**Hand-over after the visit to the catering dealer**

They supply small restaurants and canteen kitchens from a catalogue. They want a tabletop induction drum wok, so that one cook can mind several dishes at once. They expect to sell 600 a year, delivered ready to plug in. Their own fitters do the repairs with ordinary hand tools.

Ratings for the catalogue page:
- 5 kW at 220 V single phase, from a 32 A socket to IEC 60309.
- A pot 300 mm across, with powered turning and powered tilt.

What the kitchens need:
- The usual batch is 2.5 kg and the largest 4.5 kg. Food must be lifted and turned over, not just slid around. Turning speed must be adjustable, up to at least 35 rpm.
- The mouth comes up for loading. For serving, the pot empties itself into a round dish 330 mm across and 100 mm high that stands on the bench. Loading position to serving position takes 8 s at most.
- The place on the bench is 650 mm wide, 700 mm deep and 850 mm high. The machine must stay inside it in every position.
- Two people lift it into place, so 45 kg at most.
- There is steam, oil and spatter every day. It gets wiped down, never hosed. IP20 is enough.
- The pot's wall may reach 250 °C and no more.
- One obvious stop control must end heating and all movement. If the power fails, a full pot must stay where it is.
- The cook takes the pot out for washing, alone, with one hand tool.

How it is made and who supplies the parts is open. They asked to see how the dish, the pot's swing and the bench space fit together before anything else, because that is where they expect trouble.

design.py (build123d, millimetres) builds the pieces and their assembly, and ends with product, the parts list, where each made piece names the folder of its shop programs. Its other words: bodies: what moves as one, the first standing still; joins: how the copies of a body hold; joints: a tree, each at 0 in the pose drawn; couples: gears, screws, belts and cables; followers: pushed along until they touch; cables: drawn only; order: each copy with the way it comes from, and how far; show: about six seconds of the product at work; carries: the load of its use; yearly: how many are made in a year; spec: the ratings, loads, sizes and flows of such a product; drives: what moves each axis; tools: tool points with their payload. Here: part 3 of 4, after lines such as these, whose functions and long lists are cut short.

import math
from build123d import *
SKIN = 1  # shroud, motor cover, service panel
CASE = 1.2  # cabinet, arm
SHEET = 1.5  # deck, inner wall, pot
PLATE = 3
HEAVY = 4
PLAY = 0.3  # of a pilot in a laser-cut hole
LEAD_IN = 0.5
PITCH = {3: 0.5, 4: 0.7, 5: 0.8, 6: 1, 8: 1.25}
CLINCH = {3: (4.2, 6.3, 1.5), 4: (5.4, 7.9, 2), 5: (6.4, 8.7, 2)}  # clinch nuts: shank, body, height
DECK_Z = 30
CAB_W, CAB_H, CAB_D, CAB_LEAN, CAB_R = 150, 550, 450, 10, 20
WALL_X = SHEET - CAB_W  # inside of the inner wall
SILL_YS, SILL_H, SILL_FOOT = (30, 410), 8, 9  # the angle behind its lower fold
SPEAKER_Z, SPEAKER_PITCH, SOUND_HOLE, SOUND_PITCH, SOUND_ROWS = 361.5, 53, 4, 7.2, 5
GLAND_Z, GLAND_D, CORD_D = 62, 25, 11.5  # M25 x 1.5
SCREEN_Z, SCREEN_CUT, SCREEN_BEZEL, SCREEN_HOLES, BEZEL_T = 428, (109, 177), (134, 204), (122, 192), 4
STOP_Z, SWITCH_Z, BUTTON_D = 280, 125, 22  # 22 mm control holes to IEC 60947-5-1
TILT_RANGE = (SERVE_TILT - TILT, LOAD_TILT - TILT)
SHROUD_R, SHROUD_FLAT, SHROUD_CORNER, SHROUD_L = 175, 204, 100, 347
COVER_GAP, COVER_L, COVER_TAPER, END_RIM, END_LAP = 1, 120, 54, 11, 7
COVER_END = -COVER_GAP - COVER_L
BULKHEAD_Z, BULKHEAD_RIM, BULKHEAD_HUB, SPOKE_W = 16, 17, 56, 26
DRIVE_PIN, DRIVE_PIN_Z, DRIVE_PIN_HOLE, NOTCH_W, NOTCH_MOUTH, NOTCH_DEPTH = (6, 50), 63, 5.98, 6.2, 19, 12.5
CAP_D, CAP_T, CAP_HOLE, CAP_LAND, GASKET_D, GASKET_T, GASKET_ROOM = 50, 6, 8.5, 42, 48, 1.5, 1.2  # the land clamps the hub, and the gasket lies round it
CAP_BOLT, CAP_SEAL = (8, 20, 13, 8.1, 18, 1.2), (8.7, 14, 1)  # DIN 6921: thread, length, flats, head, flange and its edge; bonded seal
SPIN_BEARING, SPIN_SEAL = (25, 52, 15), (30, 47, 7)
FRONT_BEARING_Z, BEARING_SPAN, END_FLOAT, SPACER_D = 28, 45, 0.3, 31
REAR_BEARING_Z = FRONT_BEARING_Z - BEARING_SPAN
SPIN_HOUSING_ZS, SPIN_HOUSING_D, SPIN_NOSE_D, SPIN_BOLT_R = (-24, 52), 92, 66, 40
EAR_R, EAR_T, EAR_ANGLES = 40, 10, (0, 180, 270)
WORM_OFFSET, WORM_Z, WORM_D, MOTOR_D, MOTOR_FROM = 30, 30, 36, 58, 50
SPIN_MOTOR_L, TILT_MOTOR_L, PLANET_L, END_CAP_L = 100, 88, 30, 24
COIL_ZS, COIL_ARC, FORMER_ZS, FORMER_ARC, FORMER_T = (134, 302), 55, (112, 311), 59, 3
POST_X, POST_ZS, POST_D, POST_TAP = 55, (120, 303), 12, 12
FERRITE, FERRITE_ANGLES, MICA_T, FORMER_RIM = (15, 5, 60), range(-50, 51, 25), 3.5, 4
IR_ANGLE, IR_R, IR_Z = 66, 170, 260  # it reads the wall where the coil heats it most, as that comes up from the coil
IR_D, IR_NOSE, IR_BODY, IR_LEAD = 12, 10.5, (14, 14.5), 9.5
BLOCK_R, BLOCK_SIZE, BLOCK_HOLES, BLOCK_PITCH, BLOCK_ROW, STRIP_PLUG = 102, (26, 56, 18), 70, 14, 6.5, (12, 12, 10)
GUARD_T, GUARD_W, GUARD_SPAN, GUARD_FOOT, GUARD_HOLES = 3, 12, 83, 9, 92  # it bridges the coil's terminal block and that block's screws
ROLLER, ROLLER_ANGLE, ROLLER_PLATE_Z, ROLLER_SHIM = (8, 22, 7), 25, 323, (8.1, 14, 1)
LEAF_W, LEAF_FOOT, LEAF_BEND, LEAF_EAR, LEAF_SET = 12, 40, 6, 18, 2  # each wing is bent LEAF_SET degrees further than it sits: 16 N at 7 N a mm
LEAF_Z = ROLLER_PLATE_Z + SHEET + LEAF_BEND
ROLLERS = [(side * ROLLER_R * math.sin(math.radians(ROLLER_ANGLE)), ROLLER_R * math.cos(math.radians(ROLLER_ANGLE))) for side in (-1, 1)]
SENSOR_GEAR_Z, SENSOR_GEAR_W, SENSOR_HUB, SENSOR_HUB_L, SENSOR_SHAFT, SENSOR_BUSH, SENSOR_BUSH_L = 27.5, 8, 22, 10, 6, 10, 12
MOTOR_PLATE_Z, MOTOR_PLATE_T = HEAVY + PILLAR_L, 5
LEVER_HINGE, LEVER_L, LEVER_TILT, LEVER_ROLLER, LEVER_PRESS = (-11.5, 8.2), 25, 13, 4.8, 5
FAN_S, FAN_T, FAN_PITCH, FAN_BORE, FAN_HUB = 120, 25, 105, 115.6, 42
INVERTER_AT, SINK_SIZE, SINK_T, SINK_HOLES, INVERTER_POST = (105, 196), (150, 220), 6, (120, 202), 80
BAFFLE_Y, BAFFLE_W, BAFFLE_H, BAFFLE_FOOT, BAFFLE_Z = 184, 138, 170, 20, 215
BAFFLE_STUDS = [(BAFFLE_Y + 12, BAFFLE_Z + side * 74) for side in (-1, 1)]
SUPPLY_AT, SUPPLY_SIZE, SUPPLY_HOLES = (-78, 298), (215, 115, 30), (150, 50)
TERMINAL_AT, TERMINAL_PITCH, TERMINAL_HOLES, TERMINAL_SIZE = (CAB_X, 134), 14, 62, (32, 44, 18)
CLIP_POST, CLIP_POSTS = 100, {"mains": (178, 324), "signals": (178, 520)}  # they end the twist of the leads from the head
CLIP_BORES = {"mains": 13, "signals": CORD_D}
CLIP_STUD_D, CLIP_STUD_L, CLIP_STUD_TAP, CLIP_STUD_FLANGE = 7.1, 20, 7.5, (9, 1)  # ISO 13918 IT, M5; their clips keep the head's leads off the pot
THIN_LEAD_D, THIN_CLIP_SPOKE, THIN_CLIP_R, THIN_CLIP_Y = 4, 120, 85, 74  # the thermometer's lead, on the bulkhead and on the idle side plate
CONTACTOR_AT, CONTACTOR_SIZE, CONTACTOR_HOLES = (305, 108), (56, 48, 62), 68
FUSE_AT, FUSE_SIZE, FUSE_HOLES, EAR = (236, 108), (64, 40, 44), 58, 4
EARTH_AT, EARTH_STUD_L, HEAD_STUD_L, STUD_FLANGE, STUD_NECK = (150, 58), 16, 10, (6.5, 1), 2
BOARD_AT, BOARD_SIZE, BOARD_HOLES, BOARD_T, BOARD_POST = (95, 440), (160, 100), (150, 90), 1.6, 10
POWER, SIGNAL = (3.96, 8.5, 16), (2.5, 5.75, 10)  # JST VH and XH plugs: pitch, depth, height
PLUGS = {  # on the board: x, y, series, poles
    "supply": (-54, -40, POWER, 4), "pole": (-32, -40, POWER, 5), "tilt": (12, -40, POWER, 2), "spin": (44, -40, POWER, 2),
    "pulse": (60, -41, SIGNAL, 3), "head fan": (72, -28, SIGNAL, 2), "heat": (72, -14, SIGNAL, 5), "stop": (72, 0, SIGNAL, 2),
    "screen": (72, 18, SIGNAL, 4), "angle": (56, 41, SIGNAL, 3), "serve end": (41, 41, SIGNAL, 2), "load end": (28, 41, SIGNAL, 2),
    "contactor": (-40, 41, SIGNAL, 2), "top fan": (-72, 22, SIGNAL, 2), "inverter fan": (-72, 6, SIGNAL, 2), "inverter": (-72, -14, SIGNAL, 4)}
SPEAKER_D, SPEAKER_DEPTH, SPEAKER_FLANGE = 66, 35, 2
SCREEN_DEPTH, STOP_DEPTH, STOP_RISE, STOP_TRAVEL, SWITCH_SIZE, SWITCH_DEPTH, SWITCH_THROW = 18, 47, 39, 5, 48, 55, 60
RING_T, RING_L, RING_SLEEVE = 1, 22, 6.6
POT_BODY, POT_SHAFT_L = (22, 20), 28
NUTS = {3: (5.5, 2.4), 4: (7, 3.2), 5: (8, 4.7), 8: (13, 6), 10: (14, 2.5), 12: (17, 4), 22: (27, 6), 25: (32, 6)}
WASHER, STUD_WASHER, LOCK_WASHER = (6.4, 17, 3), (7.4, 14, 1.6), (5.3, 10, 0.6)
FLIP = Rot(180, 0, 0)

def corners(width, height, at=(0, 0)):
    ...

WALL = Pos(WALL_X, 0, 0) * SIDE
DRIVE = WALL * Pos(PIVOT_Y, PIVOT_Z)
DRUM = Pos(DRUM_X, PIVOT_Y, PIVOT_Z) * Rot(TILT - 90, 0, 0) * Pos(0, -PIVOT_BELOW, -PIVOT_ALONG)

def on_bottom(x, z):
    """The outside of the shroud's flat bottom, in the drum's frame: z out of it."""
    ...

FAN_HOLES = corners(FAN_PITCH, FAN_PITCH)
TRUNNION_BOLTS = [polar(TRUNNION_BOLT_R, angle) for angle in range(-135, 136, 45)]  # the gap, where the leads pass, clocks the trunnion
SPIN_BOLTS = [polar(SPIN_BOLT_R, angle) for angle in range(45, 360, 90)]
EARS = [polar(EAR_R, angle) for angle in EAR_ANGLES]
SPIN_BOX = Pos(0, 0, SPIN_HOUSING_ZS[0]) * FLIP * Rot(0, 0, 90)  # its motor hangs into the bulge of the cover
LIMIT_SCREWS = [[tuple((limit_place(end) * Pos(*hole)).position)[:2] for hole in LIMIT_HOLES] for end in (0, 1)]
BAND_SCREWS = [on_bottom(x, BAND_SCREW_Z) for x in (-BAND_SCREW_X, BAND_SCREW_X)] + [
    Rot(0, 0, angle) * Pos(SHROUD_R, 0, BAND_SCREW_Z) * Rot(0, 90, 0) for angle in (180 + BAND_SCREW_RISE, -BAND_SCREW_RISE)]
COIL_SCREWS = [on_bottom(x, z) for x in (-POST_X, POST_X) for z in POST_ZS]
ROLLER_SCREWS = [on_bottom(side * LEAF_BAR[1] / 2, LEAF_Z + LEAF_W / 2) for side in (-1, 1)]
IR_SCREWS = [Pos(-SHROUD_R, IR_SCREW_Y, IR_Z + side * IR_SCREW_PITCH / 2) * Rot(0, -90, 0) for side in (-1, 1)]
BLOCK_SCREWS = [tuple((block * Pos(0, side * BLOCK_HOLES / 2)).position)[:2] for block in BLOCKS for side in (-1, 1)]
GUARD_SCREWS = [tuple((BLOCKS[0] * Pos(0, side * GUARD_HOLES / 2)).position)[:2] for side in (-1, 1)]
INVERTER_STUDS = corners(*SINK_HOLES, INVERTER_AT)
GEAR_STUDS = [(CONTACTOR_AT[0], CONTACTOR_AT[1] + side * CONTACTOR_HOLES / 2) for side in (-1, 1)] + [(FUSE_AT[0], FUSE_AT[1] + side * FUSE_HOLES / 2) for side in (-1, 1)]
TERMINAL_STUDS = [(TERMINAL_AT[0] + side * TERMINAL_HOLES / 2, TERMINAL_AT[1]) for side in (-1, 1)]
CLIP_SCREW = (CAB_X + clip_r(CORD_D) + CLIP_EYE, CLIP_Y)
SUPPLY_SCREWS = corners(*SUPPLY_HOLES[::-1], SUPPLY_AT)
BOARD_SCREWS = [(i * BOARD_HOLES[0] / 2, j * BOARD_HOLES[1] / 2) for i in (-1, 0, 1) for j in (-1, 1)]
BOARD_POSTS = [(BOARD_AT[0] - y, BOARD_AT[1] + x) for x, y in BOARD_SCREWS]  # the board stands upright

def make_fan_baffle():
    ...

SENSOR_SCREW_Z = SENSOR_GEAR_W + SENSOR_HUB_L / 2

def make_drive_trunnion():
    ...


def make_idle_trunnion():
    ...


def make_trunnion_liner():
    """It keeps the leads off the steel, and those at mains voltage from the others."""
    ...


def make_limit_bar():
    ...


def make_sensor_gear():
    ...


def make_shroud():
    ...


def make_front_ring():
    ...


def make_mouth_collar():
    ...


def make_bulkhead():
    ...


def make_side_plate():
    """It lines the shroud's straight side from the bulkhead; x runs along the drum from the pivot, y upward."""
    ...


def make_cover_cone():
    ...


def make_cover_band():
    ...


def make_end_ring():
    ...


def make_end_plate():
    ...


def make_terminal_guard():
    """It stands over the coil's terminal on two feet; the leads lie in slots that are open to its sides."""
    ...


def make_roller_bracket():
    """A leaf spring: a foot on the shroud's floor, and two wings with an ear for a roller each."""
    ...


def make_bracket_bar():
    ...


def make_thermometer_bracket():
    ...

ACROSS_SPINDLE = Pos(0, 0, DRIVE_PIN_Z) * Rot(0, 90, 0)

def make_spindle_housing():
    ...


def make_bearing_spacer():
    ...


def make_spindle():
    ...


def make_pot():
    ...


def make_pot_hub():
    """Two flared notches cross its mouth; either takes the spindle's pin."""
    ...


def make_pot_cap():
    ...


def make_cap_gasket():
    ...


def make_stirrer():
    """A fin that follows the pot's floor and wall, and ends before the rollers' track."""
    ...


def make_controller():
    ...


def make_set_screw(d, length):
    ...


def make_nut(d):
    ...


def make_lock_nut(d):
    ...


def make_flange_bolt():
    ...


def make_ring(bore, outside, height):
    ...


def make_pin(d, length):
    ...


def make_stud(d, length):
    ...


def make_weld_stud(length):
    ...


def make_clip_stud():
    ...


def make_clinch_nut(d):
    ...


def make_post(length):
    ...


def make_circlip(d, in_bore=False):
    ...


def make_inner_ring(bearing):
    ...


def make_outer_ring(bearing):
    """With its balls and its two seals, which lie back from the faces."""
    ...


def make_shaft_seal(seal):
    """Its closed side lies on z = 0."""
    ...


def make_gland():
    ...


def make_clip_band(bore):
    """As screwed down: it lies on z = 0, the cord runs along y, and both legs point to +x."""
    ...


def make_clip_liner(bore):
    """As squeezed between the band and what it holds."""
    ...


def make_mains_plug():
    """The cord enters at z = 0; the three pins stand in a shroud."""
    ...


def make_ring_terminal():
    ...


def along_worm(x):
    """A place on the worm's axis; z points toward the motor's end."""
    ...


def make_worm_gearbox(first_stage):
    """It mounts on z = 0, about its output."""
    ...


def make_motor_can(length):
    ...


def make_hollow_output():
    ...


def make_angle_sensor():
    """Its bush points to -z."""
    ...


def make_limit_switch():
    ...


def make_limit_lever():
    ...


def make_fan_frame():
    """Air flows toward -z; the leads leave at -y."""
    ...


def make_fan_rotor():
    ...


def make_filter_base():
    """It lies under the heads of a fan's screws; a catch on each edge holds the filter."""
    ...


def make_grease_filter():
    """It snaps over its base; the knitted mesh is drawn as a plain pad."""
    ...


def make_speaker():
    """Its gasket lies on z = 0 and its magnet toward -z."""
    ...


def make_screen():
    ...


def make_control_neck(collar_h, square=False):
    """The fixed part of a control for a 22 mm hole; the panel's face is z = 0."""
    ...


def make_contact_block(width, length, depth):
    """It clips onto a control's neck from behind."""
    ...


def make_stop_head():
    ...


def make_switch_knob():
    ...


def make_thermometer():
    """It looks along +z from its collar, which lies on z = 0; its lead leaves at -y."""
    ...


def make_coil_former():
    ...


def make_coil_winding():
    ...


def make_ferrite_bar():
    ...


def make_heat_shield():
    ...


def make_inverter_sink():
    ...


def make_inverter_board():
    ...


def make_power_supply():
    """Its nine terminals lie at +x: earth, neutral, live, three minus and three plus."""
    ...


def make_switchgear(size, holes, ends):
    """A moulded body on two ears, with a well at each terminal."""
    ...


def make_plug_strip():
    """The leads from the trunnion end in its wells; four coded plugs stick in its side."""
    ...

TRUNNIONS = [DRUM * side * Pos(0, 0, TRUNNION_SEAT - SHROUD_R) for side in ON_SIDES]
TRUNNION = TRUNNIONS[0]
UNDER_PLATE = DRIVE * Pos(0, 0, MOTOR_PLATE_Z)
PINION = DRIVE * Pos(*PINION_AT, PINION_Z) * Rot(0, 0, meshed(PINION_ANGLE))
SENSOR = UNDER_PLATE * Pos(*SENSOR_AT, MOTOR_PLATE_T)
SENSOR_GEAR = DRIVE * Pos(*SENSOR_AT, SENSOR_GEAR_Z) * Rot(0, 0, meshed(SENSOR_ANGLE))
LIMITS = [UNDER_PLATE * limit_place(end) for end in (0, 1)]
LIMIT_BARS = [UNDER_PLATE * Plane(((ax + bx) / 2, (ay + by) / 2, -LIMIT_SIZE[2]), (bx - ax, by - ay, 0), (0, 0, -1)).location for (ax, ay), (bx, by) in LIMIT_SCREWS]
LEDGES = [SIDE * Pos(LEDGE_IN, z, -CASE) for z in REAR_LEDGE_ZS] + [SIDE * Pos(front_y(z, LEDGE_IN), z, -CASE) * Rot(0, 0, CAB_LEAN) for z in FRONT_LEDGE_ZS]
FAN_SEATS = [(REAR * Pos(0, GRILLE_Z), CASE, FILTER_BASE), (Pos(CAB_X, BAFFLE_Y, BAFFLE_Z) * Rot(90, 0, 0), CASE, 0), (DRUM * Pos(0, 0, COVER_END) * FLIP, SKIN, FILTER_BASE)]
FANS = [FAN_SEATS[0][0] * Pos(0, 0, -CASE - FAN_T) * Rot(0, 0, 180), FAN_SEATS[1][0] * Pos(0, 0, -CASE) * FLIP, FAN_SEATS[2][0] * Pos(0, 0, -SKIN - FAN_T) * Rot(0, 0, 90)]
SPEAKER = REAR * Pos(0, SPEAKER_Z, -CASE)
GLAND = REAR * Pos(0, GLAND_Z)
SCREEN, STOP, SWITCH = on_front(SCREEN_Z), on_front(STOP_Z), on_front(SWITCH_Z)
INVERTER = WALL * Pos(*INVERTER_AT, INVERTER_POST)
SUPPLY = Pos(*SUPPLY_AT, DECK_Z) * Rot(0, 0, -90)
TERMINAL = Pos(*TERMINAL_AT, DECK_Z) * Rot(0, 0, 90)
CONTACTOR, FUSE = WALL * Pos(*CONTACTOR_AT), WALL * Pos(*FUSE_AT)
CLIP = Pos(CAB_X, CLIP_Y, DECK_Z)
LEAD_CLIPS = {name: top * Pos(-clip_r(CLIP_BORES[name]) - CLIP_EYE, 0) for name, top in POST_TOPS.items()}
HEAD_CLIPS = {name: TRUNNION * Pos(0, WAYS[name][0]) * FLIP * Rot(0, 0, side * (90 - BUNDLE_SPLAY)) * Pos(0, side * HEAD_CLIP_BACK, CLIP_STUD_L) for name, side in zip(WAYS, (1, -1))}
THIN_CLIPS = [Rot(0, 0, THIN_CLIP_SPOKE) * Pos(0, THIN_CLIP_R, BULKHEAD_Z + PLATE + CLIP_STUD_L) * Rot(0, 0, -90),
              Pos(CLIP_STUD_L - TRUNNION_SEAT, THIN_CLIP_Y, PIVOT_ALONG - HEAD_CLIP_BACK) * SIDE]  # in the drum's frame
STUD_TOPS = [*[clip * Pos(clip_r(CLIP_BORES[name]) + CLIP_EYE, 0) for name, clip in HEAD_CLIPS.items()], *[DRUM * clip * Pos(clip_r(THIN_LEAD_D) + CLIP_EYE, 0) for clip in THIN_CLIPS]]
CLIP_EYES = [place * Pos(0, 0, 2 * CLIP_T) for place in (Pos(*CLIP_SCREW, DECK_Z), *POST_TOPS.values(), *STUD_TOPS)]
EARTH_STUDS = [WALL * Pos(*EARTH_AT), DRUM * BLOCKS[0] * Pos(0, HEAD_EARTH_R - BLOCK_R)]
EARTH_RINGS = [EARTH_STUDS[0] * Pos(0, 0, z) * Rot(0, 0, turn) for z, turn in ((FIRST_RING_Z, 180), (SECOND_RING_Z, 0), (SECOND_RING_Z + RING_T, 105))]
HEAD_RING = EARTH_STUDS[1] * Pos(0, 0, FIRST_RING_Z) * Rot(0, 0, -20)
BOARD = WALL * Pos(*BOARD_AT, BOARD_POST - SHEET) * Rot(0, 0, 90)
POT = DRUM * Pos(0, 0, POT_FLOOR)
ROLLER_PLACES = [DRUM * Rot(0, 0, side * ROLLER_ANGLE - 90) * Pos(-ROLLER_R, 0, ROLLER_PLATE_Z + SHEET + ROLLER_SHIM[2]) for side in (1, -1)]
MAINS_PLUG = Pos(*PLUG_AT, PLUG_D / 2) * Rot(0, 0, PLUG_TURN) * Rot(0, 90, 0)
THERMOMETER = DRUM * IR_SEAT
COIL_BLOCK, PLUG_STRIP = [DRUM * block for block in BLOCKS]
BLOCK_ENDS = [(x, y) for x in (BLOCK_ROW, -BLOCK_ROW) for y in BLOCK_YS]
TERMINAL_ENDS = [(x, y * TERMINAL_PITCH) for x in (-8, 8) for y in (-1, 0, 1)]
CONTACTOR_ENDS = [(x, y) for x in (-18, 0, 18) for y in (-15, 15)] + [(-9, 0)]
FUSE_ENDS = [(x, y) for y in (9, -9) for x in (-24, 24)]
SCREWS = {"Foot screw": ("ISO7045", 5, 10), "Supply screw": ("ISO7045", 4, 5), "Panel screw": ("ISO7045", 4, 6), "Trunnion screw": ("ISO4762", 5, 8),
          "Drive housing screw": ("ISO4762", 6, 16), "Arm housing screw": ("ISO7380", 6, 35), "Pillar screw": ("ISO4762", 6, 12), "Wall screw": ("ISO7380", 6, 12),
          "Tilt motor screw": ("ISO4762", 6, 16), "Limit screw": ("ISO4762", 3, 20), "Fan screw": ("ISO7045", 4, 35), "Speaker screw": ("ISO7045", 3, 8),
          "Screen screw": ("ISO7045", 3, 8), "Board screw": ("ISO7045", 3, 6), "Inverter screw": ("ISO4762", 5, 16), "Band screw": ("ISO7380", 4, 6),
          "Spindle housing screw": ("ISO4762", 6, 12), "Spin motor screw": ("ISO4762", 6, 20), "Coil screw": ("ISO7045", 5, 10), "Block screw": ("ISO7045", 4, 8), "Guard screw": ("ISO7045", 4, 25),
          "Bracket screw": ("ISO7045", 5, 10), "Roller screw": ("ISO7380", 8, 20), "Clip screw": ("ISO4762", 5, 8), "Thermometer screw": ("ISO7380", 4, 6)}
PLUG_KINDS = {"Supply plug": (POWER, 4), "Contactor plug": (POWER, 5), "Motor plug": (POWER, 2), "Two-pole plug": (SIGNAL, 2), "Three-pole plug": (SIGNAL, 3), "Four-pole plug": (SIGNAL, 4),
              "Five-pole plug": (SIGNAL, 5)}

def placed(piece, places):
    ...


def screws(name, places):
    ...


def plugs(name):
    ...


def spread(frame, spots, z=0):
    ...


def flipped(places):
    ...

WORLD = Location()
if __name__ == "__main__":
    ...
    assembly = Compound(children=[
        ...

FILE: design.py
        SENSOR * make_angle_sensor(),  # Angle sensor-1
        SENSOR * FLIP * make_pin(SENSOR_SHAFT, POT_SHAFT_L),  # Angle sensor shaft-1
        SENSOR * Pos(0, 0, -MOTOR_PLATE_T) * FLIP * make_nut(SENSOR_BUSH),  # Angle sensor nut-1
        SENSOR_GEAR * make_sensor_gear(),  # Sensor gear-1
        SENSOR_GEAR * Pos(SENSOR_HUB / 2, 0, SENSOR_SCREW_Z) * Rot(0, 90, 0) * make_set_screw(4, (SENSOR_HUB - SENSOR_SHAFT) / 2),  # Sensor set screw-1
        *placed(make_limit_switch(), LIMITS),  # Limit switch
        *placed(make_limit_lever(), LIMITS),  # Limit lever
        *screws("Limit screw", spread(UNDER_PLATE, LIMIT_SCREWS[0] + LIMIT_SCREWS[1], MOTOR_PLATE_T)),  # Limit screw
        *placed(make_limit_bar(), LIMIT_BARS),  # Limit bar
        DRUM * make_shroud(),  # Shroud-1
        DRUM * Pos(0, 0, SHROUD_L) * make_front_ring(),  # Front ring-1
        DRUM * Pos(0, 0, SHROUD_L) * make_mouth_collar(),  # Mouth collar-1
        DRUM * Pos(0, 0, BULKHEAD_Z) * make_bulkhead(),  # Bulkhead-1
        *placed(make_side_plate(), [TRUNNION, TRUNNIONS[1] * Pos(0, 0, HEAVY) * FLIP]),  # Side plate
        TRUNNION * make_drive_trunnion(),  # Drive trunnion-1
        TRUNNIONS[1] * make_idle_trunnion(),  # Idle trunnion-1
        *screws("Trunnion screw", flipped(place for trunnion in TRUNNIONS for place in spread(trunnion, TRUNNION_BOLTS, -HEAVY))),  # Trunnion screw
        TRUNNION * make_trunnion_liner(),  # Trunnion liner-1
        DRUM * make_cover_cone(),  # Cover cone-1
        DRUM * make_cover_band(),  # Cover band-1
        DRUM * Pos(0, 0, COVER_END) * make_end_ring(),  # End ring-1
        DRUM * Pos(0, 0, COVER_END) * make_end_plate(),  # End plate-1
        *placed(make_clinch_nut(4), [DRUM * place * Pos(0, 0, -2 * SKIN - PLAY) * FLIP for place in BAND_SCREWS]),  # Band nut
        *screws("Band screw", [DRUM * place for place in BAND_SCREWS]),  # Band screw
        DRUM * make_spindle_housing(),  # Spindle housing-1
        *screws("Spindle housing screw", spread(DRUM, SPIN_BOLTS, BULKHEAD_Z + PLATE)),  # Spindle housing screw
        *placed(make_outer_ring(SPIN_BEARING), [DRUM * Pos(0, 0, z) for z in (FRONT_BEARING_Z, REAR_BEARING_Z)]),  # Spindle bearing outer ring
        *placed(make_inner_ring(SPIN_BEARING), [DRUM * Pos(0, 0, z) for z in (FRONT_BEARING_Z, REAR_BEARING_Z)]),  # Spindle bearing inner ring
        DRUM * Pos(0, 0, REAR_BEARING_Z + SPIN_BEARING[2]) * make_bearing_spacer(),  # Bearing spacer-1
        DRUM * Pos(0, 0, REAR_BEARING_Z) * FLIP * make_circlip(SPIN_BEARING[1], True),  # Spindle bearing circlip-1
        DRUM * Pos(0, 0, REAR_BEARING_Z) * FLIP * make_circlip(SPIN_BEARING[0]),  # Spindle circlip-1
        DRUM * Pos(0, 0, SPIN_HOUSING_ZS[1] - LEAD_IN) * FLIP * make_shaft_seal(SPIN_SEAL),  # Spindle seal-1
        DRUM * make_spindle(),  # Spindle-1
        DRUM * ACROSS_SPINDLE * Pos(0, 0, -DRIVE_PIN[1] / 2) * make_pin(*DRIVE_PIN),  # Drive pin-1
        DRUM * SPIN_BOX * make_worm_gearbox(0),  # Spin gearbox-1
        DRUM * SPIN_BOX * along_worm(MOTOR_FROM) * make_motor_can(SPIN_MOTOR_L),  # Spin motor-1
        DRUM * Pos(0, 0, SPIN_HOUSING_ZS[0]) * FLIP * make_hollow_output(),  # Spin output-1
        *screws("Spin motor screw", spread(DRUM * SPIN_BOX, EARS, EAR_T)),  # Spin motor screw
        POT * make_pot(),  # Pot-1
        POT * Pos(0, 0, -SHEET) * make_pot_hub(),  # Pot hub-1
        POT * make_cap_gasket(),  # Cap gasket-1
        POT * make_pot_cap(),  # Pot cap-1
        POT * Pos(0, 0, CAP_T) * make_ring(*CAP_SEAL),  # Cap seal-1
        POT * Pos(0, 0, CAP_T + CAP_SEAL[2]) * make_flange_bolt(),  # Cap screw-1
        POT * Rot(90, 0, 0) * make_stirrer(),  # Stirrer-1
        DRUM * make_coil_former(),  # Coil former-1
        DRUM * make_coil_winding(),  # Coil winding-1
        DRUM * make_heat_shield(),  # Heat shield-1
        *placed(make_ferrite_bar(), [DRUM * Rot(0, 0, angle) * Pos(0, 0, z) for z in (COIL_ZS[0], COIL_ZS[1] - FERRITE[2]) for angle in FERRITE_ANGLES]),  # Ferrite bar
        *screws("Coil screw", [DRUM * place for place in COIL_SCREWS]),  # Coil screw
        DRUM * Pos(0, 0, ROLLER_PLATE_Z) * make_roller_bracket(),  # Roller bracket-1
        DRUM * on_bottom(0, LEAF_Z + LEAF_W / 2) * Pos(0, 0, -SKIN - SHEET) * FLIP * make_bracket_bar(),  # Bracket bar-1
        *screws("Bracket screw", [DRUM * place for place in ROLLER_SCREWS]),  # Bracket screw
        *placed(make_outer_ring(ROLLER), ROLLER_PLACES),  # Roller
        *placed(make_inner_ring(ROLLER), ROLLER_PLACES),  # Roller inner ring
        *placed(make_ring(*ROLLER_SHIM), flipped(ROLLER_PLACES)),  # Roller shim
        *screws("Roller screw", [place * Pos(0, 0, ROLLER[2]) for place in ROLLER_PLACES]),  # Roller screw
        *placed(make_lock_nut(8), flipped(spread(DRUM, ROLLERS, ROLLER_PLATE_Z))),  # Roller nut
        THERMOMETER * make_thermometer(),  # Thermometer-1
        THERMOMETER * Pos(0, 0, SHEET) * make_nut(IR_D),  # Thermometer nut-1
        DRUM * Pos(0, 0, IR_Z) * make_thermometer_bracket(),  # Thermometer bracket-1
        *placed(make_clinch_nut(4), [DRUM * place * Pos(0, 0, -SKIN - SHEET) * FLIP for place in IR_SCREWS]),  # Thermometer bracket nut
        *screws("Thermometer screw", [DRUM * place for place in IR_SCREWS]),  # Thermometer screw
        COIL_BLOCK * make_switchgear(BLOCK_SIZE, BLOCK_HOLES, BLOCK_ENDS),  # Coil terminal-1
        PLUG_STRIP * make_plug_strip(),  # Plug strip-1
        *screws("Block screw", spread(DRUM, BLOCK_SCREWS, BULKHEAD_Z + PLATE + EAR)),  # Block screw
        COIL_BLOCK * make_terminal_guard(),  # Terminal guard-1
        *screws("Guard screw", spread(DRUM, GUARD_SCREWS, BULKHEAD_Z + PLATE + BLOCK_SIZE[2] + GUARD_T)),  # Guard screw
        *placed(make_ring_terminal(), [*EARTH_RINGS, HEAD_RING]),  # Ring terminal
        EARTH_STUDS[0] * make_weld_stud(EARTH_STUD_L),  # Earth stud-1
        EARTH_STUDS[1] * make_weld_stud(HEAD_STUD_L),  # Head earth stud-1
        *placed(make_ring(*STUD_WASHER), EARTH_STUDS),  # Earth washer
        *placed(make_ring(*LOCK_WASHER), [EARTH_RINGS[0] * FLIP, EARTH_RINGS[2] * Pos(0, 0, RING_T), HEAD_RING * FLIP, *CLIP_EYES]),  # Toothed washer
        *placed(make_nut(5), [EARTH_RINGS[0] * Pos(0, 0, RING_T), EARTH_RINGS[2] * Pos(0, 0, RING_T + LOCK_WASHER[2]), HEAD_RING * Pos(0, 0, RING_T)]),  # Earth nut
        *placed(make_fan_frame(), FANS),  # Fan frame
        *placed(make_fan_rotor(), FANS),  # Fan rotor
        *screws("Fan screw", [place for seat, _, base in FAN_SEATS for place in spread(seat, FAN_HOLES, base)]),  # Fan screw
        *placed(make_lock_nut(4), flipped(place for seat, gauge, _ in FAN_SEATS for place in spread(seat, FAN_HOLES, -gauge - FAN_T))),  # Fan nut
        *placed(make_filter_base(), [seat for seat, _, base in FAN_SEATS if base]),  # Filter base
        *placed(make_grease_filter(), [seat for seat, _, base in FAN_SEATS if base]),  # Grease filter
        Pos(WALL_X, BAFFLE_Y, BAFFLE_Z) * make_fan_baffle(),  # Fan baffle-1
        *placed(make_stud(4, 12), spread(WALL, BAFFLE_STUDS + GEAR_STUDS, -SHEET) + spread(WORLD, TERMINAL_STUDS, DECK_Z - SHEET)),  # Gear stud
        *placed(make_lock_nut(4), spread(WALL, BAFFLE_STUDS, CASE) + spread(WALL, GEAR_STUDS, EAR) + spread(WORLD, TERMINAL_STUDS, DECK_Z + EAR)),  # Gear nut
        CONTACTOR * make_switchgear(CONTACTOR_SIZE, CONTACTOR_HOLES, CONTACTOR_ENDS),  # Contactor-1
        FUSE * make_switchgear(FUSE_SIZE, FUSE_HOLES, FUSE_ENDS),  # Fuse holder-1
        TERMINAL * make_switchgear(TERMINAL_SIZE, TERMINAL_HOLES, TERMINAL_ENDS),  # Mains terminal-1
        SUPPLY * make_power_supply(),  # Power supply-1
        *screws("Supply screw", flipped(spread(WORLD, SUPPLY_SCREWS, DECK_Z - SHEET))),  # Supply screw
        *placed(make_stud(5, 12), spread(WALL, [*INVERTER_STUDS, *CLIP_POSTS.values()], -SHEET)),  # Inverter stud
        *placed(make_post(INVERTER_POST), spread(WALL, INVERTER_STUDS)),  # Inverter post
        *placed(make_post(CLIP_POST), spread(WALL, CLIP_POSTS.values())),  # Clip post
        INVERTER * make_inverter_sink(),  # Inverter heat sink-1
        INVERTER * make_inverter_board(),  # Inverter board-1
        *screws("Inverter screw", spread(WALL, INVERTER_STUDS, INVERTER_POST + SINK_T)),  # Inverter screw
        *placed(make_ring(3, CLINCH[3][0], BOARD_POST), spread(WALL, BOARD_POSTS, -SHEET)),  # Board standoff

        BOARD * make_controller(),  # Controller-1
        *screws("Board screw", spread(BOARD, BOARD_SCREWS, BOARD_T)),  # Board screw
        *plugs("Supply plug"),  # Supply plug
        *plugs("Contactor plug"),  # Contactor plug
        *plugs("Motor plug"),  # Motor plug
        *plugs("Two-pole plug"),  # Two-pole plug
        *plugs("Three-pole plug"),  # Three-pole plug
        *plugs("Four-pole plug"),  # Four-pole plug
        *plugs("Five-pole plug"),  # Five-pole plug
        SPEAKER * make_speaker(),  # Loudspeaker-1
        *screws("Speaker screw", spread(SPEAKER, corners(SPEAKER_PITCH, SPEAKER_PITCH), CASE)),  # Speaker screw
        *placed(make_lock_nut(3), flipped(spread(SPEAKER, corners(SPEAKER_PITCH, SPEAKER_PITCH), -SPEAKER_FLANGE))),  # Speaker nut
        MAINS_PLUG * make_mains_plug(),  # Mains plug-1
        GLAND * make_gland(),  # Gland-1
        GLAND * Pos(0, 0, -CASE) * FLIP * make_nut(GLAND_D),  # Gland nut-1
        *placed(make_clip_band(CORD_D), [CLIP, LEAD_CLIPS["signals"]]),  # Cord clip
        *placed(make_clip_liner(CORD_D), [CLIP, LEAD_CLIPS["signals"]]),  # Cord clip liner
        LEAD_CLIPS["mains"] * make_clip_band(CLIP_BORES["mains"]),  # Coil lead clip-1
        LEAD_CLIPS["mains"] * make_clip_liner(CLIP_BORES["mains"]),  # Coil lead clip liner-1
        HEAD_CLIPS["mains"] * make_clip_band(CLIP_BORES["mains"]),  # Lower bundle clip-1
        HEAD_CLIPS["mains"] * make_clip_liner(CLIP_BORES["mains"]),  # Lower bundle clip liner-1
        HEAD_CLIPS["signals"] * make_clip_band(CLIP_BORES["signals"]),  # Upper bundle clip-1
        HEAD_CLIPS["signals"] * make_clip_liner(CLIP_BORES["signals"]),  # Upper bundle clip liner-1
        *placed(make_clip_band(THIN_LEAD_D), [DRUM * clip for clip in THIN_CLIPS]),  # Thin lead clip
        *placed(make_clip_liner(THIN_LEAD_D), [DRUM * clip for clip in THIN_CLIPS]),  # Thin lead clip liner
        *placed(make_clip_stud(), [top * Pos(0, 0, -CLIP_STUD_L) for top in STUD_TOPS]),  # Clip stud
        Pos(*CLIP_SCREW, DECK_Z - SHEET) * FLIP * make_clinch_nut(5),  # Clip nut-1
        *screws("Clip screw", [eye * Pos(0, 0, LOCK_WASHER[2]) for eye in CLIP_EYES]),  # Clip screw
        SCREEN * make_screen(),  # Touch screen-1
        *placed(make_clinch_nut(3), flipped(spread(SCREEN, corners(*SCREEN_HOLES), -CASE))),  # Screen nut
        *screws("Screen screw", spread(SCREEN, corners(*SCREEN_HOLES), BEZEL_T)),  # Screen screw
        STOP * make_control_neck(11),  # Stop button-1
        STOP * make_stop_head(),  # Stop button head-1
        STOP * Pos(0, 0, -CASE) * FLIP * make_nut(BUTTON_D),  # Stop button nut-1
        STOP * make_contact_block(28, 38, STOP_DEPTH),  # Stop button contacts-1
        SWITCH * make_control_neck(8, square=True),  # Main switch-1
        SWITCH * make_switch_knob(),  # Main switch knob-1
        SWITCH * Pos(0, 0, -CASE) * FLIP * make_nut(BUTTON_D),  # Main switch nut-1
        SWITCH * make_contact_block(SWITCH_SIZE - 4, SWITCH_SIZE - 4, SWITCH_DEPTH),  # Main switch contacts-1
    ])


# The product's description

def xyz(vector):
    return [round(value, 4) + 0 for value in vector]


def spot(frame, x=0, y=0, z=0):
    return xyz((frame * Pos(x, y, z)).position)


def way(frame, x=0, y=0, z=1):
    return xyz((frame * Pos(x, y, z)).position - frame.position)


def copies(name, last, first=1):
    return [f"{name}-{k}" for k in range(first, last + 1)]


def one(*names):
    return [f"{name}-1" for name in names]


def made(name, material="stainless steel 304", finish="stainless steel", **more):
    return {name: {"folder": name.lower().replace(" ", "_"), "material": material, "finish": finish, **more}}


def unit(title, **parts):
    """The pieces of one bought thing: material, finish, grams and further words of each."""
    return {name.replace("_", " "): {"bought": title, "material": part[0], "finish": part[1], "grams": part[2], **(part[3] if len(part) > 3 else {})} for name, part in parts.items()}


def threads(male, d, pitch, *spans):
    return {"threads": [{"male": male, "d": d, "pitch": pitch, "from": list(start), "to": list(end)} for start, end in spans]}


def nut_thread(d, pitch):
    return threads(False, d, pitch, ((0, 0, 0), (0, 0, NUTS[d][1])))


def hinge(name, on, frame, **more):
    return {"name": name, "type": "hinge", "on": on, "moves": name, "at": spot(frame), "axis": way(frame), **more}


def put(names, toward, travel=40):
    return {"put": names, "from": toward, "travel": travel}


def by_door(names, *moves):
    return {"put": names, "path": [*moves, [CAB_W, 0, 0]]}


def group(name, first, *steps):
    return {"group": name, "steps": [{"put": first}, *steps]}


def joined(how, host, *guests):
    return [[guest, host, how] for guest in guests]


def paired(how, guests, hosts):
    return [[guest, host, how] for guest, host in zip(guests, hosts)]


RIGHT, LEFT, FRONT, BACK, ABOVE, BELOW = [1, 0, 0], [-1, 0, 0], [0, 1, 0], [0, -1, 0], [0, 0, 1], [0, 0, -1]
MOUTH, TAIL, BELLY = way(DRUM), way(DRUM, z=-1), way(DRUM, 0, 1, 0)
OUTWARD, INWARD = way(SCREEN), way(SCREEN, z=-1)
THROUGH_MOUTH = [way(DRUM, 0, -90, 0), way(DRUM, z=SHROUD_L)]
SPRINGY = {"flexible": True}
BUTTON_THREAD = threads(True, BUTTON_D, 1.5, ((0, 0, 0), (0, 0, -13)))
PLUG_COPIES = [copy for name, kind in PLUG_KINDS.items() for copy in copies(name, [plug[2:] for plug in PLUGS.values()].count(kind))]
COIL = one("Coil former", "Coil winding", "Heat shield") + copies("Ferrite bar", 2 * len(FERRITE_ANGLES))
TRUNNION_SCREWS = [copies("Trunnion screw", (k + 1) * len(TRUNNION_BOLTS), k * len(TRUNNION_BOLTS) + 1) for k in (0, 1)]
HEAD_CLIP_COPIES = [[f"{name}-{k}", f"{name} liner-{k}"] for name, k in (("Lower bundle clip", 1), ("Upper bundle clip", 1), ("Thin lead clip", 1), ("Thin lead clip", 2))]
HEAD_CLIP_WASHERS, HEAD_CLIP_SCREWS = copies("Toothed washer", 10, 7), copies("Clip screw", 7, 4)

PIECES = {
    **{key: entry for name in ("Deck", "Bay wall", "Base side", "Stiffener", "Foot bracket", "Cabinet wrap", "Inner wall", "Side frame", "Door lug", "Service panel",
                               "Panel tongue", "Panel ledge", "Sill angle", "Fan baffle", "Outer cheek", "Inner cheek", "Arm edge", "Arm sleeve", "Drive plate", "Pillar", "Motor plate",
                               "Limit bar", "Shroud", "Front ring", "Mouth collar", "Bulkhead", "Side plate", "Drive trunnion", "Idle trunnion", "Cover cone", "Cover band", "End ring",
                               "End plate", "Bracket bar", "Thermometer bracket", "Spindle", "Bearing spacer", "Pot cap") for key, entry in made(name).items()},
    **made("Pot", "stainless steel 430", inside="dark grey paint"),
    **made("Stirrer", "stainless steel 430", "dark grey paint"),
    **made("Pot hub", "stainless steel 430"),
    **made("Roller bracket", "stainless spring steel 301"),
    **made("Trunnion liner", "PTFE", "white plastic"),
    **made("Rating plate", "aluminium 5052-H32", "aluminium"),
    **made("Tilt housing", "aluminium 6061-T6", "aluminium"),
    **made("Spindle housing", "aluminium 6061-T6", "aluminium"),
    **made("Tilt wheel", "steel C45", "blackened steel"),
    **made("Pinion shaft", "alloy steel 42CrMo4", "blackened steel"),
    **made("Sensor gear", "acetal (POM)", "white plastic"),
    **made("Cap gasket", "silicone", "white rubber"),
    **made("Terminal guard", "PPS-GF40", "black plastic"),
    **made("Controller", "FR4", "green plastic"),
    **{name: {"bought": f"{standard} M{d}x{length}", "finish": "stainless steel"} for name, (standard, d, length) in SCREWS.items()},
    **{name: {"bought": size, "finish": "stainless steel"} for name, size in {
        "Foot nut": "CLINCH M5", "Clip nut": "CLINCH M5", "Panel nut": "CLINCH M4", "Band nut": "CLINCH M4", "Thermometer bracket nut": "CLINCH M4",
        "Screen nut": "CLINCH M3", "Gear stud": "STUD M4x12", "Inverter stud": "STUD M5x12", "Board standoff": "STANDOFF M3x10", "Fan nut": "ISO10511 M4",
        "Gear nut": "ISO10511 M4", "Speaker nut": "ISO10511 M3", "Earth nut": "ISO4032 M5", "Sensor set screw": "ISO4026 M4x8"}.items()},
    **unit("shielded ball bearing 6205-2Z C3, 25 x 52 x 15, with hot-running grease", Spindle_bearing_outer_ring=("bearing steel 100Cr6", "bright steel", 86),
           Spindle_bearing_inner_ring=("bearing steel 100Cr6", "bright steel", 44)),
    **unit("high-temperature ball bearing 608, 8 x 22 x 7, stainless, shielded, dry-lubricated, to 300 C", Roller=("stainless steel 420", "stainless steel", 8.5),
           Roller_inner_ring=("stainless steel 420", "stainless steel", 3.5)),
    **unit("all-metal lock nut ISO 7042 M8, stainless", Roller_nut=("stainless steel 304", "stainless steel", 5.5, nut_thread(8, PITCH[8]))),
    **unit("hardened dowel pin 10 m6 x 50, steel, ISO 8734", Stop_pin=("hardened steel, 60 HRC", "ground steel", 30.8)),
    **unit("dowel pin 6 m6 x 50, stainless, ISO 2338", Drive_pin=("stainless steel 304", "stainless steel", 11.1)),
    **unit("hex flange bolt M8 x 20, stainless, with a locking patch, DIN 6921", Cap_screw=("stainless steel 304", "stainless steel", 17.1, threads(True, 8, PITCH[8], ((0, 0, -2.5), (0, 0, -CAP_BOLT[1]))))),
    **unit("bonded seal M8, 8.7 x 14 x 1, stainless and fkm", Cap_seal=("stainless steel 316", "stainless steel", 0.7)),
    **unit("rubber-lined steel cord clip 10 mm, band 12 wide, M5, as tightened on the cord", Cord_clip=("zinc steel", "zinc steel", 5.4), Cord_clip_liner=("rubber EPDM", "black rubber", 1.1)),
    **unit("rubber-lined steel cord clip 12 mm, band 12 wide, M5, as tightened on the leads", Coil_lead_clip=("zinc steel", "zinc steel", 5.9), Coil_lead_clip_liner=("rubber EPDM", "black rubber", 1.2)),
    **unit("silicone-lined stainless cord clip 12 mm, band 12 wide, M5, as tightened on the leads", Lower_bundle_clip=("stainless steel 304", "stainless steel", 5.9),
           Lower_bundle_clip_liner=("silicone", "white rubber", 1.2)),
    **unit("silicone-lined stainless cord clip 10 mm, band 12 wide, M5, as tightened on the leads", Upper_bundle_clip=("stainless steel 304", "stainless steel", 5.4),
           Upper_bundle_clip_liner=("silicone", "white rubber", 1.1)),
    **unit("silicone-lined stainless cord clip 4 mm, band 12 wide, M5, as tightened on the lead", Thin_lead_clip=("stainless steel 304", "stainless steel", 3.2),
           Thin_lead_clip_liner=("silicone", "white rubber", 0.4)),
    **unit("sealed spherical plain bearing GE40 UK-2RS, 40 x 62 x 28, steel on PTFE fabric", Tilt_bearing_outer_ring=("bearing steel 100Cr6", "bright steel", 160),
           Tilt_bearing_inner_ring=("bearing steel 100Cr6", "bright steel", 150)),
    **unit("bore circlip DIN 472 62 x 2, groove 65 x 2.15", Tilt_bearing_circlip=("spring steel", "blackened steel", 11.2, SPRINGY)),
    **unit("bore circlip DIN 472 52 x 2, groove 55 x 2.15", Spindle_bearing_circlip=("spring steel", "blackened steel", 8.8, SPRINGY)),
    **unit("shaft circlip DIN 471 40 x 1.75, groove 37.5 x 1.85", Wheel_circlip=("spring steel", "blackened steel", 6, SPRINGY)),
    **unit("shaft circlip DIN 471 25 x 1.2, groove 23.9 x 1.3", Spindle_circlip=("spring steel", "blackened steel", 1.8, SPRINGY)),
    **unit("shaft circlip DIN 471 14 x 1, groove 13.4 x 1.1", Pinion_circlip=("spring steel", "blackened steel", 0.6, SPRINGY)),
    **unit("rotary shaft seal 45 x 55 x 7, type A, nbr", Tilt_seal=("rubber NBR", "black rubber", 12)),
    **unit("rotary shaft seal 30 x 47 x 7, type A, fkm", Spindle_seal=("rubber FKM", "brown rubber", 16)),
    **unit("low parallel key DIN6885-3 A 8 x 5 x 28, steel C45", Wheel_key=("steel C45", "bright steel", 8.2)),
    **unit("parallel key DIN6885 A 5 x 5 x 32, steel C45", Motor_key=("steel C45", "bright steel", 6)),
    **unit("thick washer DIN 7349, 6.4 x 17 x 3, stainless", Pillar_washer=("stainless steel 304", "stainless steel", 4.6)),
    **unit("plain washer 7.4 x 14 x 1.6, stainless", Earth_washer=("stainless steel 304", "stainless steel", 1.4)),
    **unit("weld stud M5 x 16, ISO 13918 PT, stainless", Earth_stud=("stainless steel 304", "stainless steel", 2.2, threads(True, 5, PITCH[5], ((0, 0, STUD_NECK), (0, 0, EARTH_STUD_L))))),
    **unit("weld stud M5 x 10, ISO 13918 PT, stainless", Head_earth_stud=("stainless steel 304", "stainless steel", 1.4, threads(True, 5, PITCH[5], ((0, 0, STUD_NECK), (0, 0, HEAD_STUD_L))))),
    **unit("tapped weld stud M5, 7.1 x 20, ISO 13918 IT, stainless",
           Clip_stud=("stainless steel 304", "stainless steel", 5.3, threads(False, 5, PITCH[5], ((0, 0, CLIP_STUD_L), (0, 0, CLIP_STUD_L - CLIP_STUD_TAP))))),
    **unit("toothed lock washer DIN 6798 A M5", Toothed_washer=("stainless spring steel 301", "stainless steel", 0.25)),
    **unit("mains plug IEC 60309, 32 A 230 V, 2 poles and earth, on a cord 3 x 4 mm2", Mains_plug=("PA6", "blue plastic", 220)),
    **unit("shim ring 8 x 14 x 1, stainless, DIN 988", Roller_shim=("stainless steel 304", "stainless steel", 0.8)),
    **unit("screw-on rubber foot 30 x 15, M5, with a moulded-in washer", Foot=("rubber", "black rubber", 10.7)),
    **unit("self-adhesive label 76 x 45", Warning_label=("PET", "#3cc82d plastic", 1)),
    **unit("insulated ring terminal M5 for 4 mm2", Ring_terminal=("copper", "yellow plastic", 1.6)),
    **{name: {"bought": f"hexagon standoff M5 x {length}, female-female, 8 across flats, brass", "material": "brass", "finish": "brass", "grams": grams,
              **threads(False, 5, PITCH[5], ((0, 0, 0), (0, 0, POST_TAP)), ((0, 0, length), (0, 0, length - POST_TAP)))}
       for name, length, grams in (("Inverter post", INVERTER_POST, 33), ("Clip post", CLIP_POST, 42))},
    **unit("nylon cable gland M25 x 1.5 for a cord of 9 to 14, IP68", Gland=("PA6", "#e4e6dc plastic", 19, threads(True, GLAND_D, 1.5, ((0, 0, 0), (0, 0, -9)))),
           Gland_nut=("PA6", "#e4e6dc plastic", 2.8, nut_thread(GLAND_D, 1.5))),
    **unit("self-locking worm gear motor 24 V 60 W, 300:1, 10 rpm, 22 N m, hollow shaft 14", Tilt_gearbox=("aluminium A380", "aluminium", 950),
           Tilt_motor=("steel DC01", "black paint", 950), Tilt_output=("steel C45", "bright steel", 140)),
    **unit("worm gear motor 24 V 90 W with Hall pulse, 75:1, 40 rpm, 11 N m, hollow shaft 14", Spin_gearbox=("aluminium A380", "aluminium", 650),
           Spin_motor=("steel DC01", "black paint", 1100), Spin_output=("steel C45", "bright steel", 140)),
    **unit("three-turn potentiometer 22 mm, 10k linear, shaft 6, M10", Angle_sensor=("PBT-GF30", "blue plastic", 17, threads(True, SENSOR_BUSH, 0.75, ((0, 0, 0), (0, 0, -SENSOR_BUSH_L)))),
           Angle_sensor_shaft=("stainless steel 303", "stainless steel", 6), Angle_sensor_nut=("brass", "nickel", 1.6, nut_thread(SENSOR_BUSH, 0.75))),
    **unit("V3 limit switch with a 25 mm roller lever, changeover, 5 A 250 V", Limit_switch=("PBT-GF30", "black plastic", 6.1), Limit_lever=("stainless steel 304", "stainless steel", 0.84)),
    **unit("axial fan 120 mm, 25 deep, 24 V 4 W, 135 m3/h, closed corners", Fan_frame=("PBT-GF30", "black plastic", 101.5), Fan_rotor=("PBT-GF30", "black plastic", 70)),
    **unit("washable fan filter 120 mm, stainless mesh, that snaps onto a base for the fan's screws", Filter_base=("PA6-GF30 V0", "black plastic", 10),
           Grease_filter=("stainless steel 304", "stainless steel", 80)),
    **unit("loudspeaker 66 mm with gasket, 8 ohm 5 W", Loudspeaker=("zinc steel", "black paint", 138)),
    **unit("touch screen 7 inch, 24 V 5 W, serial, with voice output, panel mount", Touch_screen=("PC", "black plastic", 380)),
    **unit("latching emergency stop button, 22 mm hole, 40 mm head, 2 NC 6 A 250 V with protective separation between them", Stop_button=("PA6", "yellow plastic", 14, BUTTON_THREAD), Stop_button_head=("PA6", "red plastic", 14),
           Stop_button_nut=("PA6", "grey plastic", 4, nut_thread(BUTTON_D, 1.5)), Stop_button_contacts=("PA6", "grey plastic", 28)),
    **unit("rotary cam switch 32 A 440 V, 0-1, 2-pole, plate 48 x 48, 22 mm central fixing", Main_switch=("ABS", "grey plastic", 20, BUTTON_THREAD), Main_switch_knob=("PA6", "black plastic", 12),
           Main_switch_nut=("PA6", "grey plastic", 4, nut_thread(BUTTON_D, 1.5)), Main_switch_contacts=("PA6", "black plastic", 110)),
    **unit("infrared thermometer M12 with a side lead, head to 180 C, 24 V, 0 to 350 C as 0 to 5 V",
           Thermometer=("stainless steel 304", "stainless steel", 26, threads(True, IR_D, 1, ((0, 0, 0), (0, 0, IR_NOSE)))),
           Thermometer_nut=("stainless steel 304", "stainless steel", 4, nut_thread(IR_D, 1))),
    **unit("saddle induction coil 5 kW for a drum of 300, potted, with reinforced insulation, tails and thermal cut-out 180 C",
           Coil_former=("PPS-GF40", "black plastic", 400, threads(False, 5, PITCH[5], *[(spot(place, z=-SKIN), spot(place, z=-SKIN - POST_TAP)) for place in COIL_SCREWS])),
           Coil_winding=("copper", "copper", 620), Heat_shield=("silicone-bonded mica", "#d8d2c0 paint", 110), Ferrite_bar=("ferrite", "black ferrite", 22)),
    **unit("induction inverter 220 V 5 kW, half bridge, with mains filter and over-temperature cut-out", Inverter_heat_sink=("aluminium 6063-T6", "aluminium", 970), Inverter_board=("FR4", "green plastic", 900)),
    **unit("enclosed power supply 24 V 350 W, 14.6 A, 215 x 115 x 30", Power_supply=("aluminium", "aluminium", 760, threads(False, 4, PITCH[4], *[((*at, 0), (*at, 4)) for at in corners(*SUPPLY_HOLES)]))),
    **unit("contactor 3-pole 32 A with protective separation between its poles, coil 24 V DC 4 W", Contactor=("PA6-GF30 V0", "grey plastic", 260)),
    **unit("twin fuse holder 10 x 38 with gG fuses of 32 A and 6 A", Fuse_holder=("PA6-GF30 V0", "white plastic", 120)),
    **unit("covered terminal block with lever clamps, 3 poles, 6 mm2, 450 V, 41 A", Mains_terminal=("PA6-GF30 V0", "black plastic", 52)),
    **unit("covered ceramic terminal block, 4 poles, 10 mm2, 750 V, 57 A", Coil_terminal=("steatite", "white ceramic", 75)),
    **unit("pluggable terminal strip, 10 poles, 12 A, with four coded plugs", Plug_strip=("PA6-GF30 V0", "green plastic", 35)),
    **{name: {"bought": f"JST {'VH' if series == POWER else 'XH'} connector, {poles} poles, keyed socket and plug", "material": "PA6", "finish": "white plastic", "grams": poles * series[0] / 5}
       for name, (series, poles) in PLUG_KINDS.items()},
}

BODIES = {
    "frame": one("Deck"),
    "tilt": one("Shroud", "Front ring", "Mouth collar", "Bulkhead", "Drive trunnion", "Idle trunnion", "Trunnion liner", "Cover cone", "Cover band", "End ring", "End plate",
                "Tilt wheel", "Stop pin", "Wheel key", "Wheel circlip", "Spindle housing", "Spindle bearing circlip", "Spindle seal", "Spin gearbox", "Spin motor",
                "Roller bracket", "Bracket bar", "Thermometer", "Thermometer nut", "Thermometer bracket", "Coil terminal", "Plug strip", "Head earth stud", "Terminal guard")
    + [copy for name in ("Side plate", "Tilt bearing inner ring", "Spindle bearing outer ring", "Bracket screw", "Roller inner ring", "Roller shim", "Roller screw", "Roller nut",
                         "Thermometer bracket nut", "Thermometer screw") for copy in copies(name, 2)]
    + [copy for name in ("Band nut", "Band screw", "Spindle housing screw", "Coil screw", "Block screw") for copy in copies(name, 4)] + TRUNNION_SCREWS[0] + TRUNNION_SCREWS[1]
    + COIL + copies("Spin motor screw", 3) + copies("Fan screw", 12, 9) + copies("Fan nut", 12, 9) + ["Fan frame-3", "Filter base-2", "Grease filter-2", "Guard screw-1", "Guard screw-2", "Ring terminal-4", "Earth washer-2", "Toothed washer-3", "Earth nut-3"]
    + [copy for clip in HEAD_CLIP_COPIES for copy in clip] + copies("Clip stud", 4) + HEAD_CLIP_WASHERS + HEAD_CLIP_SCREWS,
    "spin": one("Spindle", "Spindle circlip", "Bearing spacer", "Drive pin", "Spin output", "Pot", "Pot hub", "Cap gasket", "Pot cap", "Cap seal", "Cap screw", "Stirrer")
    + copies("Spindle bearing inner ring", 2) + ["Motor key-2"],
    "pinion": one("Pinion shaft", "Pinion circlip", "Motor key", "Tilt output"),
    "angle sensor": one("Sensor gear", "Sensor set screw", "Angle sensor shaft"),
    "right roller": ["Roller-1"], "left roller": ["Roller-2"],
    "serve switch": ["Limit lever-1"], "load switch": ["Limit lever-2"],
    "top fan": ["Fan rotor-1"], "inverter fan": ["Fan rotor-2"], "head fan": ["Fan rotor-3"],
    "stop button": ["Stop button head-1"], "main switch": ["Main switch knob-1"],
}

# Seams are TIG welded, dressed flush where they show or bear on another piece, and passivated; the earth studs and clip studs are stud welded.
# Hub and stirrer are welded to the pot with 309L filler, tight all round and ground smooth, before it is lined.
# Weld beads and the rounding of cut edges are left out
# The lip seals' rims are drawn as pressed in, without their oversize
JOINS = [
    *paired("weld", one("Earth stud", "Head earth stud"), one("Inner wall", "Bulkhead")),
    *paired("weld", copies("Clip stud", 4), ["Side plate-1", "Side plate-1", "Bulkhead-1", "Side plate-2"]),
    *joined("weld", "Deck-1", *one("Bay wall", "Base side", "Stiffener", "Cabinet wrap", "Inner wall", "Side frame", "Sill angle", "Inner cheek", "Arm edge"), *copies("Foot bracket", 4)),
    *joined("weld", "Cabinet wrap-1", *one("Inner wall", "Side frame")),
    *joined("weld", "Side frame-1", *copies("Door lug", 2), *copies("Panel ledge", len(LEDGES))),
    *joined("weld", "Service panel-1", *copies("Panel tongue", 2)),
    *joined("weld", "Outer cheek-1", *one("Arm edge", "Base side"), *copies("Arm sleeve", 4)),
    *joined("weld", "Inner cheek-1", "Arm edge-1"),
    *joined("weld", "Shroud-1", *one("Front ring", "Bulkhead"), *copies("Side plate", 2)),
    *joined("weld", "Bulkhead-1", *copies("Side plate", 2)),
    *joined("weld", "Pot-1", *one("Pot hub", "Stirrer")),
    *joined("weld", "Cover cone-1", *one("Cover band", "End ring")),
    *paired("weld", one("End plate", "Mouth collar"), one("End ring", "Front ring")),
    *paired("glue", one("Rating plate", "Warning label"), one("Service panel", "Cabinet wrap")),
    *paired("press", copies("Foot nut", 4), copies("Foot bracket", 4)),
    *paired("press", copies("Panel nut", 2), copies("Door lug", 2)),
    *joined("press", "Cover band-1", *copies("Band nut", 4)),
    *joined("press", "Cabinet wrap-1", *copies("Screen nut", 4)),
    *joined("press", "Inner wall-1", *copies("Gear stud", 6), *copies("Inverter stud", 6), *copies("Board standoff", 6)),
    *joined("press", "Deck-1", "Clip nut-1", *copies("Gear stud", 8, 7)),
    *joined("press", "Thermometer bracket-1", *copies("Thermometer bracket nut", 2)),
    *paired("press", copies("Tilt bearing outer ring", 2) + copies("Tilt seal", 2), 2 * copies("Tilt housing", 2)),
    *paired("press", one("Spindle seal", "Trunnion liner"), one("Spindle housing", "Drive trunnion")),
    *joined("press", "Spindle-1", "Drive pin-1", *copies("Spindle bearing inner ring", 2)),
    *joined("press", "Tilt wheel-1", "Stop pin-1"),
    *paired("snap", one("Stop button contacts", "Main switch contacts"), one("Stop button", "Main switch")),
    *paired("snap", copies("Grease filter", 2), copies("Filter base", 2)),
    *joined("solder", "Controller-1", *PLUG_COPIES),
]

JOINTS = [
    hinge("tilt", "frame", DRIVE, range=list(TILT_RANGE)),
    hinge("spin", "tilt", POT),
    hinge("pinion", "frame", PINION),
    hinge("angle sensor", "frame", SENSOR_GEAR),
    hinge("right roller", "tilt", ROLLER_PLACES[0]),
    hinge("left roller", "tilt", ROLLER_PLACES[1]),
    # The controller ends the tilt by the potentiometer. In the overrun the pin presses a lever from 1.1 to 5 of its 5.6 mm;
    # each switch is set in its slots to open half way
    *[hinge(name, "frame", place * Pos(*LEVER_HINGE) * FLIP, range=[0, LEVER_TILT]) for name, place in zip(("serve switch", "load switch"), LIMITS)],
    *[hinge(name, on, place) for name, on, place in zip(("top fan", "inverter fan", "head fan"), ("frame", "frame", "tilt"), FANS)],
    {**hinge("stop button", "frame", STOP * FLIP, range=[0, STOP_TRAVEL], holds_by=one("Stop button", "Stop button head")), "type": "slide"},
    hinge("main switch", "frame", SWITCH * FLIP, range=[-SWITCH_THROW, 0], holds_by=one("Main switch", "Main switch knob")),
]


def tilt_bearing(k, side):
    """A housing with its bearing, circlip and seal; side is the way its seal faces."""
    inner = [-value for value in side]
    return group(f"tilt bearing {k}", [f"Tilt housing-{k}"], put([f"Tilt bearing outer ring-{k}", f"Tilt bearing inner ring-{k}"], inner),
                 put([f"Tilt bearing circlip-{k}"], inner), put([f"Tilt seal-{k}"], side))


def fan(k, inside, outside, filtered=0):
    """filtered is the number of the filter over its inlet, if it has one."""
    base, panel = [[put([f"{name}-{filtered}"], outside)] if filtered else [] for name in ("Filter base", "Grease filter")]
    return [put([f"Fan frame-{k}", f"Fan rotor-{k}"], inside), *base, put(copies("Fan screw", 4 * k, 4 * k - 3), outside),
            put(copies("Fan nut", 4 * k, 4 * k - 3), inside, 12), *panel]


def control(name, moving):
    return [put(one(name, f"{name} {moving}"), OUTWARD), by_door(one(f"{name} nut"), way(SCREEN, z=-60)), by_door(one(f"{name} contacts"), way(SCREEN, z=-50))]


ORDER = [
    # Base and cabinet, welded
    {"put": one("Deck")}, put(["Clip nut-1", *copies("Gear stud", 8, 7)], BELOW), put(one("Bay wall", "Stiffener"), BELOW), put(one("Base side"), LEFT),
    *[step for k in range(1, 5) for step in (group(f"foot bracket {k}", [f"Foot bracket-{k}"], put([f"Foot nut-{k}"], ABOVE)), put([f"@foot bracket {k}"], BELOW))],
    group("wall", one("Inner wall"), put(one("Earth stud"), RIGHT), put([*copies("Gear stud", 6), *copies("Inverter stud", 6), *copies("Board standoff", 6)], LEFT)),
    put(["@wall"], ABOVE), put(one("Sill angle"), ABOVE),
    group("wrap", one("Cabinet wrap"), put(copies("Screen nut", 4), INWARD)), put(["@wrap"], RIGHT, CAB_W),
    group("door frame", one("Side frame"), put(copies("Door lug", 2) + copies("Panel ledge", len(LEDGES)), LEFT), put(copies("Panel nut", 2), LEFT)), put(["@door frame"], RIGHT),
    group("arm", one("Outer cheek"), put(copies("Arm sleeve", 4), RIGHT), put(one("Arm edge"), RIGHT), put(one("Inner cheek"), RIGHT)), put(["@arm"], ABOVE),
    put(copies("Foot", 4), BELOW), put(copies("Foot screw", 4), BELOW),
    # Tilt bearings, and the plate and pillars of the drive
    tilt_bearing(1, LEFT), put(["@tilt bearing 1"], LEFT), put(one("Drive plate"), RIGHT, CAB_W), put(copies("Drive housing screw", 4), RIGHT),
    put(copies("Pillar", 3), RIGHT), put(copies("Wall screw", 3), LEFT),
    tilt_bearing(2, RIGHT), put(["@tilt bearing 2"], RIGHT), put(copies("Arm housing screw", 4), LEFT),
    # Head; the spindle's bearings are pressed on by their inner rings, and then slide into the housing
    group("shaft", one("Spindle"), put(["Spindle bearing outer ring-1", "Spindle bearing inner ring-1"], TAIL, 130), put(one("Bearing spacer"), TAIL, 110),
          put(["Spindle bearing outer ring-2", "Spindle bearing inner ring-2"], TAIL, 80), put(one("Spindle circlip"), TAIL, 70)),
    group("spindle unit", one("Spindle housing"), put(["@shaft"], TAIL, 120), put(one("Spindle bearing circlip"), TAIL, 70), put(one("Spindle seal"), MOUTH, 50),
          put(["Drive pin-1", "Motor key-2"], RIGHT, 50)),
    group("roller unit", one("Roller bracket"), put(copies("Roller shim", 2), MOUTH), *[put([f"Roller-{k}", f"Roller inner ring-{k}"], MOUTH) for k in (1, 2)],
          put(copies("Roller screw", 2), MOUTH), put(copies("Roller nut", 2), TAIL)),
    group("thermometer unit", one("Thermometer bracket"), put(copies("Thermometer bracket nut", 2), RIGHT), put(one("Thermometer"), way(THERMOMETER, z=-1)), put(one("Thermometer nut"), way(THERMOMETER))),
    group("cover", one("Cover cone"), put(one("End ring"), TAIL), put(one("End plate"), MOUTH, COVER_L), put(one("Cover band"), MOUTH),
          *[put([f"Band nut-{k}"], way(DRUM * place, z=-1), 10) for k, place in enumerate(BAND_SCREWS, 1)], *fan(3, MOUTH, TAIL, 2)),
    group("mouth", one("Front ring"), put(one("Mouth collar"), MOUTH)),
    group("drive side", ["Side plate-1"], put(copies("Clip stud", 2), LEFT)), group("idle side", ["Side plate-2"], put(["Clip stud-4"], RIGHT)),
    group("head", one("Shroud"), put(one("Bulkhead"), TAIL), *[put([side], MOUTH, SHROUD_L) for side in ("@drive side", "@idle side")],
          put(["Head earth stud-1", "Clip stud-3"], MOUTH), put(["@mouth"], MOUTH),
          put(["@spindle unit"], TAIL, 100), put(copies("Spindle housing screw", 4), MOUTH),
          put(one("Spin gearbox", "Spin motor", "Spin output"), TAIL, 60), put(copies("Spin motor screw", 3), TAIL),
          put(one("Coil terminal", "Plug strip"), MOUTH, SHROUD_L), put(copies("Block screw", 4), MOUTH),
          *[{"put": [copy], "path": [way(COIL_BLOCK, z=40), way(COIL_BLOCK, 0, -60, SHROUD_L)]} for copy in ("Earth washer-2", "Toothed washer-3", "Ring terminal-4", "Earth nut-3")],
          {"put": COIL, "path": THROUGH_MOUTH}, put(copies("Coil screw", 4), BELLY),
          {"put": ["@roller unit"], "path": THROUGH_MOUTH}, {"put": one("Bracket bar"), "path": THROUGH_MOUTH}, put(copies("Bracket screw", 2), BELLY),
          {"put": ["@thermometer unit"], "path": [[60, 0, 0], way(DRUM, z=SHROUD_L)]}, put(copies("Thermometer screw", 2), LEFT),
          # Later the cover's screw on the cabinet's side is reached with the head tipped to serve
          put(["@cover"], TAIL, COVER_L), *[put([f"Band screw-{k}"], way(DRUM * place), 12) for k, place in enumerate(BAND_SCREWS, 1)]),
    # The head is lowered between its bearings, and the trunnions are pushed out into them from within
    put(["@head"], ABOVE, CAB_H),
    *[{"put": names, "path": [way(place, z=-SHROUD_R), way(DRUM, z=SHROUD_L)]}
      for place, trunnion, fixing in zip(TRUNNIONS, ("Drive trunnion", "Idle trunnion"), TRUNNION_SCREWS) for names in (one(trunnion), fixing)],
    put(one("Trunnion liner"), RIGHT, CAB_W),
    # Tilt drive; the gears are greased, and the potentiometer is set to its middle at half the range
    by_door(one("Wheel key"), way(TRUNNION, 6, 0, 0)),
    group("wheel", one("Tilt wheel"), put(one("Stop pin"), RIGHT)), put(["@wheel"], RIGHT, CAB_W), put(one("Wheel circlip"), RIGHT),
    group("sensor plate", one("Motor plate"), put(one("Angle sensor", "Angle sensor shaft"), RIGHT), put(one("Angle sensor nut"), LEFT), put(one("Sensor gear"), LEFT),
          put(one("Sensor set screw"), way(SENSOR_GEAR, 1, 0, 0), 10), *[put([f"Limit switch-{k}", f"Limit lever-{k}"], LEFT) for k in (1, 2)],
          put(copies("Limit bar", 2), LEFT), put(copies("Limit screw", 4), RIGHT)),
    put(["@sensor plate"], RIGHT, CAB_W), put(copies("Pillar washer", 3), RIGHT), put(copies("Pillar screw", 3), RIGHT),
    group("tilt drive", one("Pinion shaft"), put(["Motor key-1"], way(PINION, 1, 0, 0)), put(one("Tilt gearbox", "Tilt motor", "Tilt output"), RIGHT, 70), put(one("Pinion circlip"), RIGHT)),
    put(["@tilt drive"], RIGHT, CAB_W), put(copies("Tilt motor screw", 3), RIGHT),
    # Electrics
    *fan(1, FRONT, BACK, 1), put(one("Loudspeaker"), FRONT), put(copies("Speaker screw", 4), BACK), by_door(copies("Speaker nut", 4), [0, 40, 0]),
    put(one("Mains plug"), ABOVE), put(one("Gland"), BACK), by_door(one("Gland nut"), [0, 30, 0]),
    put(one("Touch screen"), OUTWARD), put(copies("Screen screw", 4), OUTWARD), *control("Stop button", "head"), *control("Main switch", "knob"),
    put(one("Mains terminal"), ABOVE), put(copies("Gear nut", 8, 7), ABOVE, 15),
    # The cord is changed through the door, by the terminal's levers and a hexagon key at the clip
    put(one("Cord clip", "Cord clip liner"), ABOVE), put(["Toothed washer-4"], ABOVE), put(one("Clip screw"), ABOVE),
    by_door(one("Power supply"), [0, -34, SILL_H + 2]), put(copies("Supply screw", 4), BELOW),
    put(one("Contactor", "Fuse holder"), RIGHT, CAB_W), put(copies("Gear nut", 6, 3), RIGHT),
    *[put([copy], RIGHT) for copy in ("Earth washer-1", "Toothed washer-1", "Ring terminal-1", "Earth nut-1", "Ring terminal-2", "Ring terminal-3", "Toothed washer-2", "Earth nut-2")],
